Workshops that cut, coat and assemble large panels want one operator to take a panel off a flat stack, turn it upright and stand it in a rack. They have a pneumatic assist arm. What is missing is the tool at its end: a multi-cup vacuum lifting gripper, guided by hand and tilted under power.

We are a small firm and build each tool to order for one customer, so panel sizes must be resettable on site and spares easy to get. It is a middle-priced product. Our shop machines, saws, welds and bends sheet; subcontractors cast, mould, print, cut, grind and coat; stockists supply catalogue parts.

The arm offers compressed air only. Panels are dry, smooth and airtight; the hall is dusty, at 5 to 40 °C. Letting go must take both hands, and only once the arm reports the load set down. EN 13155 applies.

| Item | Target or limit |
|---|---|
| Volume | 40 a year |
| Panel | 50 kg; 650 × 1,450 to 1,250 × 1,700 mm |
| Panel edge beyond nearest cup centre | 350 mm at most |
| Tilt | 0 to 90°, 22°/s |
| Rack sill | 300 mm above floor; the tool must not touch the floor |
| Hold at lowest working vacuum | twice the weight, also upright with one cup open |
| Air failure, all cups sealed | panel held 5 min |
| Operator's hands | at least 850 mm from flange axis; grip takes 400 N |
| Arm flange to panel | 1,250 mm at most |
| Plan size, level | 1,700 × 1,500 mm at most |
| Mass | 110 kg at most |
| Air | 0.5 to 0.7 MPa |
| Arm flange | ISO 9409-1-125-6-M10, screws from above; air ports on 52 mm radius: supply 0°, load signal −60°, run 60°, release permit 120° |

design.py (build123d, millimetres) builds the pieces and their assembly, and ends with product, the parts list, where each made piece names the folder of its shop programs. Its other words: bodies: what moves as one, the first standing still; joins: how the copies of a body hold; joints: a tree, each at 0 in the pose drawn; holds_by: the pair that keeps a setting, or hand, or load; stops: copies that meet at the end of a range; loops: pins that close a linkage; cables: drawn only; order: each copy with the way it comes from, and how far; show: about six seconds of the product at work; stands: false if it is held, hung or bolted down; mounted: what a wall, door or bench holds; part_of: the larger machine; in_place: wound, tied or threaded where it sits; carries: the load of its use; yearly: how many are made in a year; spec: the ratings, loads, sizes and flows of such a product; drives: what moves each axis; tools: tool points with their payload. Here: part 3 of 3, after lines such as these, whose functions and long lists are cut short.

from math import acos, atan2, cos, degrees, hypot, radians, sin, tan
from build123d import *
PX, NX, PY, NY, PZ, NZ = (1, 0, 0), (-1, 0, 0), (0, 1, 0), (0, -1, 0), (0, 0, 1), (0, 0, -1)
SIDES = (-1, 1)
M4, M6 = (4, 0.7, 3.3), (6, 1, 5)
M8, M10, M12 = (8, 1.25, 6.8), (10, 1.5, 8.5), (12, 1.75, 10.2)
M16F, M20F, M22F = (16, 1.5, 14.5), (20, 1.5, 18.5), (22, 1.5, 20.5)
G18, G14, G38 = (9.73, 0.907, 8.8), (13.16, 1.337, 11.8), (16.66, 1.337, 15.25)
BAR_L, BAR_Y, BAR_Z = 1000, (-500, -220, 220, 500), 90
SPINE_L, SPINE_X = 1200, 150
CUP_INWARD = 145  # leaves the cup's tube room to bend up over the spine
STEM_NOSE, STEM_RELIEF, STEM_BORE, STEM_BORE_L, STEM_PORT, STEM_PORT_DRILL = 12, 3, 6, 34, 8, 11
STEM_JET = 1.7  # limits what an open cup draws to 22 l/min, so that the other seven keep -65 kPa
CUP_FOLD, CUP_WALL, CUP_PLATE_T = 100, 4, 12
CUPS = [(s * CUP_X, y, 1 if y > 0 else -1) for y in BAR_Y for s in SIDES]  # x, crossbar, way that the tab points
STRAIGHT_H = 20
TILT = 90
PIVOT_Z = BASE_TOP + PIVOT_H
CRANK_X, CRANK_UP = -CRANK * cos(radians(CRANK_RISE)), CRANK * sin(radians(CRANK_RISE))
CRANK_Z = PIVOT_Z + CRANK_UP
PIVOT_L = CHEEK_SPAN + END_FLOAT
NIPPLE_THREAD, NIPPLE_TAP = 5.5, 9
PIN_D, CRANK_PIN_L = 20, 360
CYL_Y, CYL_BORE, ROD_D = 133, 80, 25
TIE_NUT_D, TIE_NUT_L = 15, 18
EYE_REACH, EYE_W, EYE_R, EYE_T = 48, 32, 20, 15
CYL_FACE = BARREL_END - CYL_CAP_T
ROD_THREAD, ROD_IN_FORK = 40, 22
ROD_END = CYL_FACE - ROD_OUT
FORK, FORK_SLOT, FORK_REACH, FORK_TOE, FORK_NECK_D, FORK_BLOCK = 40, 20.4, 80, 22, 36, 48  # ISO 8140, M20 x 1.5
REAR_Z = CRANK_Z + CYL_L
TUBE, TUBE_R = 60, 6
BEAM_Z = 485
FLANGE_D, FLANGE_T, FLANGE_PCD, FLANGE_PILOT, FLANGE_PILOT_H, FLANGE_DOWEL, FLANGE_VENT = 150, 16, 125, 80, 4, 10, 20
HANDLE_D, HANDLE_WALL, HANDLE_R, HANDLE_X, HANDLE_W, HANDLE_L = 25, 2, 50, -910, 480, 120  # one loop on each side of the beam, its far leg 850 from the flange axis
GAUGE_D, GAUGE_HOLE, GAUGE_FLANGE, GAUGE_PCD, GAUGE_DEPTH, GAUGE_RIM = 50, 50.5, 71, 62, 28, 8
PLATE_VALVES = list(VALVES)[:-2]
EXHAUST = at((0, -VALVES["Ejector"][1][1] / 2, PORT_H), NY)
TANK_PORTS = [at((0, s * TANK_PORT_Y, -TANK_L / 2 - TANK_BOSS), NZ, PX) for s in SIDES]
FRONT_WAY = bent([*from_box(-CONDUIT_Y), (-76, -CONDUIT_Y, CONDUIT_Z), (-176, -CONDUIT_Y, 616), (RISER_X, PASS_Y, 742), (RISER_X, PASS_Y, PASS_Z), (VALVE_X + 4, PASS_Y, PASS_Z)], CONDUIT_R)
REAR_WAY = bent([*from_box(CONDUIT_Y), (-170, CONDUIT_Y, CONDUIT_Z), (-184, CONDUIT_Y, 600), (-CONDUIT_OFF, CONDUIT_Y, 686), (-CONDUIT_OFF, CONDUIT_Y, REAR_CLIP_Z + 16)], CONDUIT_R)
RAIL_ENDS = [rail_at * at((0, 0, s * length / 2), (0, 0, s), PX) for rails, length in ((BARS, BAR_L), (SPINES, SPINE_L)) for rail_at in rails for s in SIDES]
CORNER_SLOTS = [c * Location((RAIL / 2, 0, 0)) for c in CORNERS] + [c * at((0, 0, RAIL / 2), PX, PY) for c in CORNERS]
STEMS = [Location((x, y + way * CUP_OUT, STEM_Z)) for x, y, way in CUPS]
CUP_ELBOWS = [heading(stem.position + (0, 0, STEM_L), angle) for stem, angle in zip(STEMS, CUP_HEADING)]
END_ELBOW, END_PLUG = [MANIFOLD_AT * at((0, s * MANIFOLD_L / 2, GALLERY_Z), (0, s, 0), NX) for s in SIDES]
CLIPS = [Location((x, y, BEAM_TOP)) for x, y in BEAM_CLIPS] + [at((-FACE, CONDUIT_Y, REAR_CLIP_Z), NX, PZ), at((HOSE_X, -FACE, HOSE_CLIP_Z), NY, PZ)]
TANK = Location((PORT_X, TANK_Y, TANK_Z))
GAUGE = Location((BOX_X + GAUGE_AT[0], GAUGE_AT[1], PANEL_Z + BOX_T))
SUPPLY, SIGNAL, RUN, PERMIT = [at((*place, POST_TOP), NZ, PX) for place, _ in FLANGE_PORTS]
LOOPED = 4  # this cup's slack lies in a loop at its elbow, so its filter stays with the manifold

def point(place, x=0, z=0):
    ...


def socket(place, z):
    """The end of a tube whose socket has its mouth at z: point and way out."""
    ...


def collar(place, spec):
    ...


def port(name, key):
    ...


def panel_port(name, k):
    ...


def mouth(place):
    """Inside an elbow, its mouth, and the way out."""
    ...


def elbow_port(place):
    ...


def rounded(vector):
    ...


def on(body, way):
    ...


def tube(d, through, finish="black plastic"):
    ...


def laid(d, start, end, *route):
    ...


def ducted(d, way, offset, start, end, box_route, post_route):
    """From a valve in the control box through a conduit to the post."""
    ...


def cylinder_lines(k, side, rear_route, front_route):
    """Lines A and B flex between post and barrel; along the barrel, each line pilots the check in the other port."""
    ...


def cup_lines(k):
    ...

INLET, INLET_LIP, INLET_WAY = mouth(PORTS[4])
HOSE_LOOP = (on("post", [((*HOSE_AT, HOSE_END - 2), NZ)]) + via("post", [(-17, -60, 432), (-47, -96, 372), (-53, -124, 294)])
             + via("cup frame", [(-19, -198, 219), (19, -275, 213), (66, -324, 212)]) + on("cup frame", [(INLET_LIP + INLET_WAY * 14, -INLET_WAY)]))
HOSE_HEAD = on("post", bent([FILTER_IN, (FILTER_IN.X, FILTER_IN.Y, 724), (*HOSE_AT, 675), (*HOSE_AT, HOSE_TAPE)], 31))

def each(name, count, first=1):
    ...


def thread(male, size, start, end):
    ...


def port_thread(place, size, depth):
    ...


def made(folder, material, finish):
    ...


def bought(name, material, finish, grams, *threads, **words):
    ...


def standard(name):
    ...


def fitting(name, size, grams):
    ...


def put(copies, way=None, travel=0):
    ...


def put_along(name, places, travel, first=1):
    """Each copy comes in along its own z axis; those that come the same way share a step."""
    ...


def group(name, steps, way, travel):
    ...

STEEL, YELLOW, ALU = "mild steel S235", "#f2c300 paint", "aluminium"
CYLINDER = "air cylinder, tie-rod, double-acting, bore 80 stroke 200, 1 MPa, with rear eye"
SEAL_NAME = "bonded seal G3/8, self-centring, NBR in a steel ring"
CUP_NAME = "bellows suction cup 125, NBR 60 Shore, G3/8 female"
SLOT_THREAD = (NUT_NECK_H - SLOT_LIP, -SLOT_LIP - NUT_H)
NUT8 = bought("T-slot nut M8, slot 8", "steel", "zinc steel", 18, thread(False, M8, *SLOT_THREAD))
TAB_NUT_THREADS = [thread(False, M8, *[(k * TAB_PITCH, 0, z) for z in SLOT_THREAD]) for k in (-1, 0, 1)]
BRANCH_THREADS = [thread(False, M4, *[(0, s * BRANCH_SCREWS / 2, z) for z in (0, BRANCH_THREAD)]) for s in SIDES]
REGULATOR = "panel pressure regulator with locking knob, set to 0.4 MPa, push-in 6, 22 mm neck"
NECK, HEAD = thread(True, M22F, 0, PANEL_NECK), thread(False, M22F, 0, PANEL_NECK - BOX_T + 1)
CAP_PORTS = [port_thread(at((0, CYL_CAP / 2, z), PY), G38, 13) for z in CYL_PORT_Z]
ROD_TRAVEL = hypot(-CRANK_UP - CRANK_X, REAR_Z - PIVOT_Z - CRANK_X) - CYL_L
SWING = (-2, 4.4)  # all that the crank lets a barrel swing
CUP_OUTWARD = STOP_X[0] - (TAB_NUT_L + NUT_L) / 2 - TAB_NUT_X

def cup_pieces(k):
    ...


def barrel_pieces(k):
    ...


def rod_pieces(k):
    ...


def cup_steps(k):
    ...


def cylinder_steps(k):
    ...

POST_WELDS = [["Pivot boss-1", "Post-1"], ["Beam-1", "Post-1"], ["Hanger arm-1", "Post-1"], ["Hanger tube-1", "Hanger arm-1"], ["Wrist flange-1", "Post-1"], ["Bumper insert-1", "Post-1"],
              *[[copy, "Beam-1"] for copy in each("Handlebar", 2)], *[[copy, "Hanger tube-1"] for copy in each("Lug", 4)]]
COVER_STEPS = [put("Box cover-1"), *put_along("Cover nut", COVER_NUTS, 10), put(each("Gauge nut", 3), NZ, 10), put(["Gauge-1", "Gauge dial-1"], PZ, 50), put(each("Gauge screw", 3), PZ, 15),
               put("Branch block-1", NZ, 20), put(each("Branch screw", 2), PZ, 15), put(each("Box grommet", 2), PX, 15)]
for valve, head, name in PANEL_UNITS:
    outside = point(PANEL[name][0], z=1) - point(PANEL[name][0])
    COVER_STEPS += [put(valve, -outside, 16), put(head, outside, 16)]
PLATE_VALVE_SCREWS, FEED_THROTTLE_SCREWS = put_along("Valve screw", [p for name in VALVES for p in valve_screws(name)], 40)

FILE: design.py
FRAME_STEPS = [
    put("Spine-1"), put("Spine-2", PX, 50),
    put(each("Adapter nut", 8), NY, SPINE_L), put(each("Manifold nut", 2), NY, SPINE_L), put(each("Corner nut", 16), NY, SPINE_L),
    put("Adapter plate-1", PZ, 30), put(each("Adapter washer", 8), PZ, 20), put(each("Adapter screw", 8), PZ, 30),
    put(each("Crossbar", 4), NZ, 50), put(each("Corner nut", 16, 17), PX, BAR_L),
    *[put(copies[k::2], way, BAR_L / 2) for copies in (each("Stop nut", 8, 9), each("Tab nut", 8), each("Stop nut", 8)) for k, way in enumerate((NX, PX))], put(each("Stop screw", 16), NZ, 15),
    put(each("Corner bracket", 16), NZ, 50), *put_along("Corner screw", CORNER_SLOTS, 30),
    *[step for k in range(1, 9) for step in cup_steps(k)], put(each("Tab washer", 16), NZ, 20), put(each("Tab screw", 16), NZ, 30),
    *put_along("End cap", RAIL_ENDS, 20),
    put("Manifold-1", PZ, 30), put(each("Manifold screw", 2), PZ, 40), put("Manifold plug-1", PY, 15), put("End elbow-1", NY, 15),
    put(each("Manifold elbow", 5) + each("Manifold fitting", 2) + ["Inlet elbow-1"], PZ, 15),
    *group("bracket", [put("Bracket base-1"), put(each("Cheek", 2), PZ, 20),
                       *[put(f"{name}-{k}", way, 20) for name in ("Fork spacer", "Crank bush") for k, way in ((1, NY), (2, PY))]], PZ, 30),
    put(each("Base washer", 4), PZ, 20), put(each("Spring washer", 4), PZ, 20), put(each("Base screw", 4), PZ, 35),
]

product = {
    "name": "Eight-cup tilting vacuum gripper",
    "yearly": 40,
    "pieces": {
        "Post": made("post", STEEL, YELLOW),
        "Pivot boss": made("pivot_boss", STEEL, YELLOW),
        "Beam": made("beam", STEEL, YELLOW),
        "Hanger arm": made("hanger_arm", STEEL, YELLOW),
        "Hanger tube": made("hanger_tube", STEEL, YELLOW),
        "Lug": made("lug", STEEL, YELLOW),
        "Wrist flange": made("wrist_flange", STEEL, YELLOW),
        "Handlebar": made("handlebar", STEEL, YELLOW),
        "Pivot bush": made("pivot_bush", "phosphor bronze", "bronze"),
        "Bumper": made("bumper", "acetal (POM)", "#efe6d2 plastic"),
        "Bumper insert": made("bumper_insert", STEEL, YELLOW),
        "Crossbar": made("crossbar", "aluminium 6063-T6", ALU),
        "Spine": made("spine", "aluminium 6063-T6", ALU),
        "Cup tab": made("cup_tab", STEEL, YELLOW),
        "Cup stem": made("cup_stem", "free-cutting steel 11SMnPb30", "nickel"),
        "Adapter plate": made("adapter_plate", STEEL, YELLOW),
        "Bracket base": made("bracket_base", STEEL, YELLOW),
        "Cheek": made("cheek", STEEL, YELLOW),
        "Pivot pin": made("pivot_pin", "hardened shaft steel", "chrome"),
        "Crank pin": made("crank_pin", "hardened shaft steel", "chrome"),
        "Rear pin": made("rear_pin", "hardened shaft steel", "chrome"),
        "Pivot washer": made("pivot_washer", STEEL, "zinc steel"),
        "Pivot keeper": made("pivot_keeper", STEEL, "zinc steel"),
        "Fork spacer": made("fork_spacer", STEEL, YELLOW),
        "Manifold": made("manifold", "aluminium 6061-T6", ALU),
        "Valve plate": made("valve_plate", STEEL, YELLOW),
        "Box tray": made("box_tray", "steel DC01", "dark grey paint"),
        "Box cover": made("box_cover", "steel DC01", "dark grey paint"),
        "Tube plug": bought("ribbed plug for 60 x 60 x 4 tube", "LDPE", "black plastic", 20),
        "Crank bush": bought("flanged plain bush ISO 3547, 20 x 23 x 16.5, bronze with PTFE lining", "phosphor bronze", "bronze", 17),
        "End cap": bought("end cap 40 x 40, slot 8 profile", "PA6", "black plastic", 6),
        "Corner bracket": bought("corner bracket 40 x 40, die-cast, slot 8 profile", "aluminium A380", "#9a9c9e paint", 42),
        "Corner nut": NUT8, "Adapter nut": NUT8, "Stop nut": NUT8,
        "Tab nut": bought("T-slot nut 100 long, three M8 at 40, slot 8", "steel", "zinc steel", 105, *TAB_NUT_THREADS),
        "Manifold nut": bought("T-slot nut M6, slot 8", "steel", "zinc steel", 19, thread(False, M6, *SLOT_THREAD)),
        "Stem seal": bought(SEAL_NAME, "rubber NBR", "black rubber", 0.2),
        "Seal ring": bought(SEAL_NAME, "steel", "zinc steel", 2.6),
        "Port ring": {"bought": "ORING 16x1.8", "material": "rubber NBR", "finish": "black rubber"},
        "Spring washer": bought("spring lock washer DIN 127 B 12", "spring steel", "zinc steel", 4),
        "Grease nipple": bought("grease nipple DIN 71412 A M6", "steel", "zinc steel", 3, thread(True, M6, 0, -NIPPLE_THREAD)),
        "Cup": bought(CUP_NAME, "rubber NBR", "black rubber", 150),
        "Cup plate": bought(CUP_NAME, "aluminium", ALU, 115, thread(False, G38, 0, -CUP_PLATE_T)),
        "Cup elbow": fitting("push-in elbow 6 x G1/8", G18, 16),
        "Manifold elbow": fitting("push-in elbow 6 x G1/8", G18, 16),
        "Manifold fitting": fitting("push-in fitting 6 x G1/8", G18, 11),
        "Inlet elbow": fitting("push-in elbow 10 x G1/8", G18, 26),
        "End elbow": fitting("push-in elbow 6 x G1/4", G14, 21),
        "Manifold plug": fitting("socket plug G1/4 with seal", G14, 11),
        "In-line filter": bought("in-line vacuum filter for 6 mm tube, 10 micron", "PC", "white plastic", 9),
        "R-clip": bought("R-clip 2.5 x 50, spring wire", "spring steel", "zinc steel", 3.8, flexible=True),
        "Circlip": bought("circlip DIN 471 20 x 1.2", "spring steel", "blackened steel", 1.3, flexible=True),
        "Cylinder barrel": bought(CYLINDER, "aluminium", ALU, 620),
        "Rear cap": bought(CYLINDER, "aluminium", "black paint", 560, CAP_PORTS[0]),
        "Front cap": bought(CYLINDER, "aluminium", "black paint", 610, CAP_PORTS[1]),
        "Tie rod": bought(CYLINDER, "steel", "zinc steel", 210, thread(False, M10, -EYE_REACH, 3 - EYE_REACH - TIE_NUT_L)),
        "Barrel ring": bought(CYLINDER, "rubber NBR", "black rubber", 1.5),
        "Rod guide": bought(CYLINDER, "sintered bronze", "bronze", 30),
        "Rod seal": bought(CYLINDER, "TPU", "black rubber", 5),
        "Piston rod": bought(CYLINDER, "steel C45", "chrome", 1280, thread(True, M20F, ROD_END, ROD_END + ROD_THREAD)),
        "Piston": bought(CYLINDER, "aluminium", ALU, 400),
        "Piston seal": bought(CYLINDER, "rubber NBR", "black rubber", 9),
        "Wear band": bought(CYLINDER, "PTFE", "white plastic", 7),
        "Rear eye": bought(CYLINDER, "cast iron", "black paint", 1150),
        "Rod fork": bought("rod fork ISO 8140 M20 x 1.5, pin 20", "steel", "steel", 620, thread(False, M20F, FORK_REACH, FORK - 4)),
        "Throttle": fitting("one-way exhaust throttle with piloted check valve and manual bleed, 6 x G3/8", G38, 110),
        "Distributor": bought("air distributor block, push-in 10, 8, 6, 4, 4, 4", "aluminium", ALU, 180),
        "Branch block": bought("air distributor block, push-in 6, 6, 4, 4", "aluminium", ALU, 90, *BRANCH_THREADS),
        "Sense block": bought("air distributor block, five push-in 4", "aluminium", ALU, 140),
        "Grip valve": bought("5/2 valve, bistable, air-piloted, 0.8 MPa", "aluminium", "light grey paint", 130),
        "Ejector": bought("vacuum ejector, nozzle 2.0, -90 kPa, 110 l/min at 0.5 MPa", "aluminium", "black paint", 110, port_thread(EXHAUST, G14, 7.5)),
        "Silencer": bought("silencer G1/4", "HDPE", "white plastic", 6, thread(True, G14, 0, -7)),
        "Release valve": bought("3/2 vacuum valve, bore 5, normally open, air-piloted", "aluminium", "light grey paint", 110),
        "Vacuum filter": bought("vacuum filter 30 micron, push-in 10, with bowl", "aluminium", "light grey paint", 150),
        "Filter bowl": bought("vacuum filter 30 micron, push-in 10, with bowl", "PC", "clear", 10),
        "Vacuum switch": bought("pneumatic vacuum switch 3/2, normally shut, set to -75 kPa", "PA6", "black plastic", 60),
        "Drop switch": bought("pneumatic vacuum switch 3/2, normally open, set to -35 kPa", "PA6", "black plastic", 60),
        "Load memory": bought("3/2 valve, bistable, air-piloted, push-in 4", "aluminium", "light grey paint", 100),
        "Warning unit": bought("self-contained vacuum warning unit to EN 13155, 95 dB, with flasher, sounds between -15 and -75 kPa", "ABS", "red plastic", 170),
        "Feed throttle": bought("double one-way throttle, meter-in, two outlets a line, push-in 6", "aluminium", ALU, 210),
        "Reservoir": bought("vacuum reservoir 5 litres, two ports G1/4", "aluminium", ALU, 1180, *[port_thread(p, G14, 10) for p in TANK_PORTS]),
        "Check valve": fitting("vacuum check valve, elbow 8 x G1/4", G14, 32),
        "Reservoir elbow": fitting("push-in elbow 10 x G1/4", G14, 30),
        "Supply fitting": fitting("push-in elbow 10 x G1/4", G14, 30),
        "Signal fitting": fitting("push-in fitting 4 x G1/8", G18, 9),
        "Grip button valve": bought("3/2 panel valve, push-in 4, 22 mm neck", "PA6", "black plastic", 45, NECK),
        "Release button valve": bought("3/2 panel valve, push-in 4, 22 mm neck", "PA6", "black plastic", 45, NECK),
        "Stop valve": bought("3/2 panel valve, normally open, push-in 6, 22 mm neck", "PA6", "black plastic", 50, NECK),
        "Tilt valve": bought("5/3 panel valve, centre vented, push-in 6, 22 mm neck", "aluminium", "light grey paint", 120, NECK),
        "Brake valve": bought("3/2 panel valve, push-in 4, 22 mm neck", "PA6", "black plastic", 45, NECK),
        "Tilt regulator": bought(REGULATOR, "aluminium", "light grey paint", 80, NECK),
        "Regulator knob": bought(REGULATOR, "PA6", "black plastic", 15, HEAD),
        "Brake knob": bought("selector head 22 mm, two fixed positions", "PA6", "black plastic", 18, HEAD),
        "Grip button": bought("push-button head 22 mm, green", "PA6", "green plastic", 15, HEAD),
        "Release button": bought("push-button head 22 mm, blue", "PA6", "blue plastic", 15, HEAD),
        "Stop button": bought("latching mushroom head 22 mm, red", "PA6", "red plastic", 25, HEAD),
        "Tilt lever": bought("thumb lever head 22 mm, sprung to centre, with guard collar", "PA6", "black plastic", 30, HEAD),
        "Gauge": bought("vacuum gauge 50, 0 to -100 kPa, front flange", "stainless steel", "chrome", 110),
        "Gauge dial": bought("vacuum gauge 50, 0 to -100 kPa, front flange", "aluminium", "white paint", 6),
        "Plate grommet": bought("grommet 21 x 25 x 6", "rubber EPDM", "black rubber", 3),
        "Box grommet": bought("grommet 21 x 25 x 2", "rubber EPDM", "black rubber", 2),
        "Conduit clip": bought("conduit clip 21.2", "PA6", "black plastic", 7),
        "Cable tie": bought("cable tie 4.8 x 200, natural", "PA6", "white plastic", 1.3, flexible=True),
        "Tube tie": bought("cable tie 2.5 x 100, natural", "PA6", "white plastic", 0.2, flexible=True),
        "Front conduit": bought("corrugated conduit 21.2, 1.2 m", "PA6", "black plastic", 70, flexible=True),
        "Rear conduit": bought("corrugated conduit 21.2, 1 m", "PA6", "black plastic", 55, flexible=True),
        "Hose conduit": bought("corrugated conduit 21.2, 0.15 m", "PA6", "black plastic", 10),
        **{name: standard(size) for size, names in {
            "ISO4762 M4x35": ["Valve screw"], "ISO4762 M4x12": ["Plate screw"], "ISO4762 M6x10": ["Reservoir screw"], "ISO4762 M6x12": ["Keeper screw"],
            "ISO4762 M8x16": ["Corner screw"], "ISO4762 M8x22": ["Tab screw"], "ISO4762 M8x25": ["Adapter screw"], "ISO4762 M8x30": ["Bumper screw"],
            "ISO4762 M10x25": ["Pivot screw", "Eye screw"], "ISO4762 M12x30": ["Base screw"],
            "ISO7380 M3x6": ["Gauge screw"], "ISO7380 M4x8": ["Cover screw", "Branch screw", "Box screw", "Clip screw"], "ISO7380 M6x16": ["Manifold screw"],
            "ISO4026 M8x12": ["Stop screw"], "CLINCH M3": ["Gauge nut"], "CLINCH M4": ["Cover nut"],
            "ISO7089 M4": ["Plate washer", "Box washer"], "ISO7089 M8": ["Tab washer", "Adapter washer", "Bumper washer"], "ISO7089 M12": ["Base washer"],
            "ISO4035 M16x1.5": ["Lower nut", "Upper nut"], "ISO4035 M20x1.5": ["Rod nut"]}.items() for name in names},
    },
    "bodies": {
        "post": ["Post-1"],
        "cup frame": [copy for name, count in {
            "Crossbar": 4, "Spine": 2, "End cap": 12, "Corner bracket": 16, "Corner nut": 32, "Corner screw": 32, "Stop nut": 16, "Stop screw": 16, "Tube tie": 2,
            "Adapter plate": 1, "Adapter nut": 8, "Adapter washer": 8, "Adapter screw": 8, "Bracket base": 1, "Cheek": 2, "Base washer": 4, "Spring washer": 4, "Base screw": 4,
            "Pivot pin": 1, "Pivot washer": 1, "Pivot keeper": 1, "Keeper screw": 1, "Pivot screw": 2, "Crank bush": 2, "Crank pin": 1, "Fork spacer": 2, "R-clip": 2,
            "Manifold": 1, "Manifold nut": 2, "Manifold screw": 2, "Manifold elbow": 5, "Manifold fitting": 2, "Inlet elbow": 1, "End elbow": 1, "Manifold plug": 1}.items() for copy in each(name, count)] + [f"In-line filter-{LOOPED}"],
        **{f"{side} barrel": barrel_pieces(k) + each("Eye screw", 4, 4 * k - 3) + each("Throttle", 2, 2 * k - 1) for k, side in ((1, "near"), (2, "far"))},
        **{f"{side} rod": rod_pieces(k) + [f"Rod nut-{k}", f"Rod fork-{k}"] for k, side in ((1, "near"), (2, "far"))},
        **{f"cup {k}": cup_pieces(k) + [f"In-line filter-{k}"] * (k != LOOPED) for k in range(1, 9)},
    },

    "joins": [
        *[[*pair, "weld"] for pair in POST_WELDS],  # MAG fillets, in a jig that picks up the boss's bore, the flange's pilot and the lugs; the beads are not drawn
        *[[copy, "Bracket base-1", "weld"] for copy in each("Cheek", 2)],
        *[join for k in (1, 2) for join in ([f"Fork spacer-{k}", f"Cheek-{k}", "weld"], [f"Crank bush-{k}", f"Fork spacer-{k}", "press"])],
        *[[copy, host, "press"] for name, count, host in (("Pivot bush", 2, "Pivot boss-1"), ("Cover nut", 4, "Box cover-1"), ("Gauge nut", 3, "Box cover-1"))
          for copy in each(name, count)],
        *[[copy, "Wrist flange-1", "press"] for copy in each("Port ring", 4)],  # they only stick in their seats until the arm's flange shuts them in
        *[[copy, host, "press"] for copy, host in zip(each("Tube plug", 3), ("Beam-1", "Hanger tube-1", "Hanger tube-1"))],
        *[[f"End cap-{2 * k + end}", host, "press"] for k, host in enumerate(each("Crossbar", 4) + each("Spine", 2)) for end in (1, 2)],
        *[[f"Conduit clip-{k}", f"{host} conduit-1", "clamp"] for k, host in enumerate(("Front", "Front", "Rear", "Rear", "Hose"), 1)],
        *[[f"Circlip-{k}", f"Rear pin-{(k + 1) // 2}", "clamp"] for k in range(1, 5)],  # sprung into their grooves
        *[["Cable tie-1", f"{host} conduit-1", "tie"] for host in ("Front", "Rear")],
    ],
    "joints": [
        {"name": "tilt", "type": "hinge", "on": "post", "moves": "cup frame", "at": [0, 0, PIVOT_Z], "axis": list(NY), "range": [0, TILT]},
        *[joint for side, s in zip(("near", "far"), SIDES) for joint in (
            {"name": f"{side} swing", "type": "hinge", "on": "post", "moves": f"{side} barrel", "at": [CRANK_X, s * CYL_Y, REAR_Z], "axis": list(NY), "range": list(SWING)},
            {"name": f"{side} stroke", "type": "slide", "on": f"{side} barrel", "moves": f"{side} rod", "at": [CRANK_X, s * CYL_Y, REAR_Z + CYL_FACE], "axis": list(NZ), "range": [0, round(ROD_TRAVEL, 1)]})],
        *[{"name": f"cup setting {k}", "type": "slide", "on": "cup frame", "moves": f"cup {k}", "at": [x, y, BAR_Z], "axis": [1 if x > 0 else -1, 0, 0], "range": [-CUP_INWARD, CUP_OUTWARD],
           "holds_by": [f"Cup tab-{k}", f"Crossbar-{(k + 1) // 2}"]} for k, (x, y, _) in enumerate(CUPS, 1)],
    ],
    "loops": [{"between": [f"{side} rod", "cup frame"], "at": [CRANK_X, s * CYL_Y, CRANK_Z], "axis": list(PY)} for side, s in zip(("near", "far"), SIDES)],
    "stops": [{"joint": "tilt", "at": TILT, "between": ["Bracket base-1", "Bumper-1"]}, {"joint": "tilt", "at": 0, "between": ["Piston-1", "Rear cap-1"]},
              *[{"joint": f"cup setting {k}", "at": end, "between": [f"Tab nut-{k}", f"Stop nut-{k + first}"]} for k in range(1, 9) for end, first in ((CUP_OUTWARD, 0), (-CUP_INWARD, 8))]],
    # Two 80 mm cylinders at the regulator's 0.4 MPa on the crank's shortest lever, 79 mm at 90 degrees, less 10% seal friction: 1.5 times what frame and sheet ask.
    # There is no brake: the checks in the ports hold the frame on shut-in air, which gives by some degrees when the load changes.
    "drives": [{"joint": "tilt", "by": ["Cylinder barrel-1", "Piston rod-1"], "rated": 285, "peak": 285, "speed": 22, "brake": False}],
    "tools": [{"on": "Adapter plate-1", "at": [0, 0, 0], "payload_kg": 50}],  # the middle of the cups' lips
    # The one supply is filtered air at 0.5 to 0.7 MPa, 300 l/min at most (ejector 190, tilt 110), from the arm through the wrist flange (10 mm tube) to the distributor. The warning unit has its own cells.
    # Vacuum: grip valve A, ejector, check valve, reservoir, release valve, filter, main hose (10 mm), manifold, eight 6 mm tubes with in-line filters, the stems' jets, cups. The filter's inlet faces the cups.
    #   If the air fails, reservoir and cups (6.5 l) bear a leak of 0.25 l/min for five minutes: from -60 kPa they fall to -41 kPa, where an upright sheet is still held twice over.
    # Grip: the green button sets the grip valve. The two release buttons, in series, reset it; its outlet B then pilots the release valve, which shuts off the reservoir and vents the cups.
    # Interlock: the release buttons get their air from the arm (4 mm, flange, rear conduit), and only while its lift cylinder senses that the load is set down and the run line is live.
    # Load signal: the vacuum switch sets the load memory at -75 kPa, which one open cup prevents, and that tells the arm's balancer "loaded" (4 mm, flange). A leak of up to two open cups leaves it set:
    #   only the drop switch resets it, at -35 kPa, when the cups are vented or the sheet is gone. It does so at once, with the reservoir still evacuated, so that the arm doesn't fly up.
    # Warning: gauge, both switches and the warning unit read the cup side of the filter through the sense block (4 mm). The unit sounds and flashes while a held load has less than -75 kPa, with or without air.
    # Tilt: branch block, regulator, lever valve, lines A and B (6 mm, rear conduit), feed throttle, and in each cylinder port a piloted check with exhaust throttle.
    #   The feed throttle passes 110 l/min, so that the frame takes about 2 s even when the cylinders have lost their air. A pulled tube frees no cylinder; each port's bleed button does.
    # Stop: all air for the box (6 mm, front conduit) passes the stop valve, so the mushroom vents the tilt, the grip button and the run line, and the vacuum stays on.
    #   The run line (4 mm: branch block, brake valve, rear conduit, flange) holds the arm's brakes off and its lift valve open; the brake knob vents it alone.
    "cables": [
        laid(10, elbow_port(SUPPLY), port("Distributor", "supply"), (40, 48)),
        laid(8, port("Distributor", "grip"), port("Grip valve", "P"), (39, 37)),
        laid(8, port("Grip valve", "A"), port("Ejector", "P"), (40, 36)),
        laid(4, port("Grip valve", "B"), port("Release valve", "pilot"), (26, 26)),
        laid(8, port("Ejector", "V"), elbow_port(TANK * TANK_PORTS[0]), (38, 22), [(120, 118, 761)]),
        laid(10, elbow_port(TANK * TANK_PORTS[1]), port("Release valve", "tank"), (44, 44)),
        laid(10, port("Release valve", "cups"), port("Vacuum filter", "out"), (47, 41)),
        laid(4, port("Vacuum filter", "tap"), port("Sense block", "filter"), (26, 26)),
        laid(4, port("Sense block", "switch"), port("Vacuum switch", "sense"), (26, 26)),
        laid(4, port("Sense block", "drop"), port("Drop switch", "sense"), (26, 26)),
        laid(4, port("Sense block", "warning"), port("Warning unit", "sense"), (26, 26)),
        laid(4, port("Distributor", "switch"), port("Vacuum switch", "P"), (32, 25)),
        laid(4, port("Distributor", "drop"), port("Drop switch", "P"), (29, 32)),
        laid(4, port("Distributor", "memory"), port("Load memory", "P"), (26, 26)),
        laid(4, port("Vacuum switch", "out"), port("Load memory", "set"), (26, 26)),
        laid(4, port("Drop switch", "out"), port("Load memory", "reset"), (25, 27)),
        laid(4, port("Load memory", "out"), socket(SIGNAL, STRAIGHT_H), (52, 19)),
        ducted(6, FRONT_WAY, (0, 0, 4), panel_port("Stop", 1), port("Distributor", "box"), ((30, 5),), ((17, 38),)),
        ducted(4, FRONT_WAY, (0, -5, 0), collar(GAUGE, (0, 0, -GAUGE_DEPTH, NZ)), port("Sense block", "gauge"), ((22, 12),), ((9, 49),)),
        ducted(4, FRONT_WAY, (0, 5, 0), panel_port("Grip", 1), port("Grip valve", "set"), ((20, 20),), ((11, 33),)),
        ducted(4, FRONT_WAY, (0, 0, -5), panel_port("Near release", 0), port("Grip valve", "reset"), ((22, 12),), ((13, 30),)),
        ducted(6, REAR_WAY, (0, -3.5, 0), panel_port("Tilt", 0), port("Feed throttle", "A"), ((21, 14),), ((15, 15),)),
        ducted(6, REAR_WAY, (0, 3.5, 0), panel_port("Tilt", 2), port("Feed throttle", "B"), ((19, 20), [(-809, 69, 523)]), ((15, 15),)),
        ducted(4, REAR_WAY, (0, 0, 5.5), panel_port("Brake", 1), socket(RUN, STRAIGHT_H), ((26, 8), [(-829, -20, 556)]), ((7, 15), [(-56, 56, 844), (-8, 64, 966)])),
        ducted(4, REAR_WAY, (0, 0, -5.5), panel_port("Far release", 1), socket(PERMIT, STRAIGHT_H), ((23, 22),), ((5, 31), [(-35, 56, 877)])),
        laid(4, panel_port("Far release", 0), panel_port("Near release", 1), (27, 27), [(-854, -1, 570)]),
        laid(6, panel_port("Stop", 0), port("Branch block", "stop"), (43, 25)),
        laid(4, port("Branch block", "grip"), panel_port("Grip", 0), (23, 22)),
        laid(4, port("Branch block", "brake"), panel_port("Brake", 0), (23, 29)),
        laid(6, port("Branch block", "tilt"), panel_port("Regulator", 1), (26, 40)),
        laid(6, panel_port("Regulator", 0), panel_port("Tilt", 1), (30, 20)),
        *cylinder_lines(0, "near", ((30, 26),), ((32, 31),)),
        *cylinder_lines(1, "far", ((30, 26),), ((32, 31),)),
        tube(10, HOSE_HEAD + HOSE_LOOP + on("cup frame", [(INLET, -INLET_WAY)])),
        tube(19, HOSE_LOOP, "black rubber"),
        *[line for k in range(8) for line in cup_lines(k)],
    ],
    # The cup stems, and screws without a spring washer, go in with medium threadlocker; the pivot is greased through its nipple, the rear pins and forks on assembly.
    # The cover is plumbed on the bench, open side up, with both conduits and their tubes. It comes off the same way, on the conduits' free 260 mm, with no tube pulled.
    "order": [
        put("Post-1"), put("Pivot boss-1", NZ, 30), put("Wrist flange-1", PZ, 20), put("Hanger arm-1", NX, 20), put("Hanger tube-1", NX, 20), put(each("Lug", 4), NZ, 20),
        put("Beam-1", NX, 20), put("Handlebar-1", NY, 20), put("Handlebar-2", PY, 20), put("Bumper insert-1", PX, TUBE),
        put("Pivot bush-1", NY, 40), put("Pivot bush-2", PY, 40), put("Tube plug-1", NX, 25), put("Tube plug-2", NY, 25), put("Tube plug-3", PY, 25),
        put("Grease nipple-1", NX, 10), put(each("Port ring", 4), PZ, 10), put("Bumper-1", PX, 20), put("Bumper washer-1", PX, 40), put("Bumper screw-1", PX, 65),
        put("Valve plate-1", PX, 20), put(each("Plate washer", 4), PX, 20), put(each("Plate screw", 4), PX, 20), put("Plate grommet-1", PX, 20),
        *group("ejector", [put("Ejector-1"), put("Silencer-1", NZ, 12)], PX, 40),
        put([f"{name}-1" for name in PLATE_VALVES if name not in ("Ejector", "Vacuum filter")], PX, 40), put(["Vacuum filter-1", "Filter bowl-1"], PX, 40),
        PLATE_VALVE_SCREWS, put("Feed throttle-1", NX, 40), FEED_THROTTLE_SCREWS,
        *group("reservoir", [put("Reservoir-1"), put("Check valve-1", NZ, 12), put("Reservoir elbow-1", NZ, 12)], PX, 70), put(each("Reservoir screw", 2), PX, 20),
        put("Supply fitting-1", NZ, 12), put(each("Signal fitting", 3), NZ, 12),
        put("Box tray-1", PZ, 20), put(each("Box washer", 4), PZ, 110), put(each("Box screw", 4), PZ, 110),
        *put_along("Conduit clip", CLIPS, 20), *put_along("Clip screw", CLIPS, 45), *group("cover", COVER_STEPS, PZ, 120),
        *[{"put": [f"{name} conduit-1"], "in_place": "threaded"} for name in ("Front", "Rear")], {"put": ["Cable tie-1"], "in_place": "tied"}, put("Hose conduit-1", NZ, 60),
        put(each("Cover screw", 2), NY, 15), put(each("Cover screw", 2, 3), PY, 15),
        *cylinder_steps(1), *cylinder_steps(2),
        *group("frame", FRAME_STEPS, NZ, 160),
        put("Pivot pin-1", NY, PIVOT_L + 10),
        put("Pivot washer-1", NY, 35), put("Pivot keeper-1", PY, 35), put("Keeper screw-1", PY, 20), put("Pivot screw-1", NY, 35), put("Pivot screw-2", PY, 35),
        put("Crank pin-1", NY, CRANK_PIN_L), put(each("R-clip", 2), NX, 35),
        put(each("In-line filter", 8), PZ, 20), {"put": each("Tube tie", 2), "in_place": "tied"},
    ],
    "show": [
        {"move": {f"cup setting {k}": 70 for k in range(1, 9)}, "seconds": 0.8},
        {"move": {"tilt": TILT}, "seconds": 2.4},
        {"move": {"tilt": 0}, "seconds": 2.4},
        {"move": {f"cup setting {k}": 0 for k in range(1, 9)}, "seconds": 0.8},
    ],
    "carries": [{"on": each("Cup plate", 8), "newtons": 500}, {"on": each("Cup plate", 8), "newtons": 500, "way": list(NX)}],
    "stands": False,
    "mounted": ["Wrist flange-1"],  # by the arm's six M10 screws and its dowel
    "part_of": "pneumatic assist arm",
    "spec": {
        "grams": 90000,
        "mates": [["Wrist flange-1", f"PCD {FLANGE_PCD}"], ["Wrist flange-1", "G1/4"]],
        "loads": [{"in": "Cylinder barrel-1", "bar": 7}, {"on": "Bumper-1", "newtons": 5800, "way": list(NX)},  # both cylinders against the stop, with the regulator turned up to 0.7 MPa
                  {"on": "Crank pin-1", "newtons": 3520, "way": list(NZ), "at": [CRANK_X, -CYL_Y, CRANK_Z]},
                  {"on": "Handlebar-1", "newtons": 400, "way": list(NZ), "at": [HANDLE_X, -HANDLE_W / 2, BEAM_Z]}],
        "flows": [{"of": "air", "bar": 0.9, "in": rounded(point(STEMS[0], z=-STEM_NOSE + 1)), "out": rounded(mouth(CUP_ELBOWS[0])[0]), "bore": STEM_JET},
                  {"of": "air", "bar": 0.9, "in": rounded(mouth(END_ELBOW)[0]), "out": rounded(INLET), "bore": 3}],
    },
}
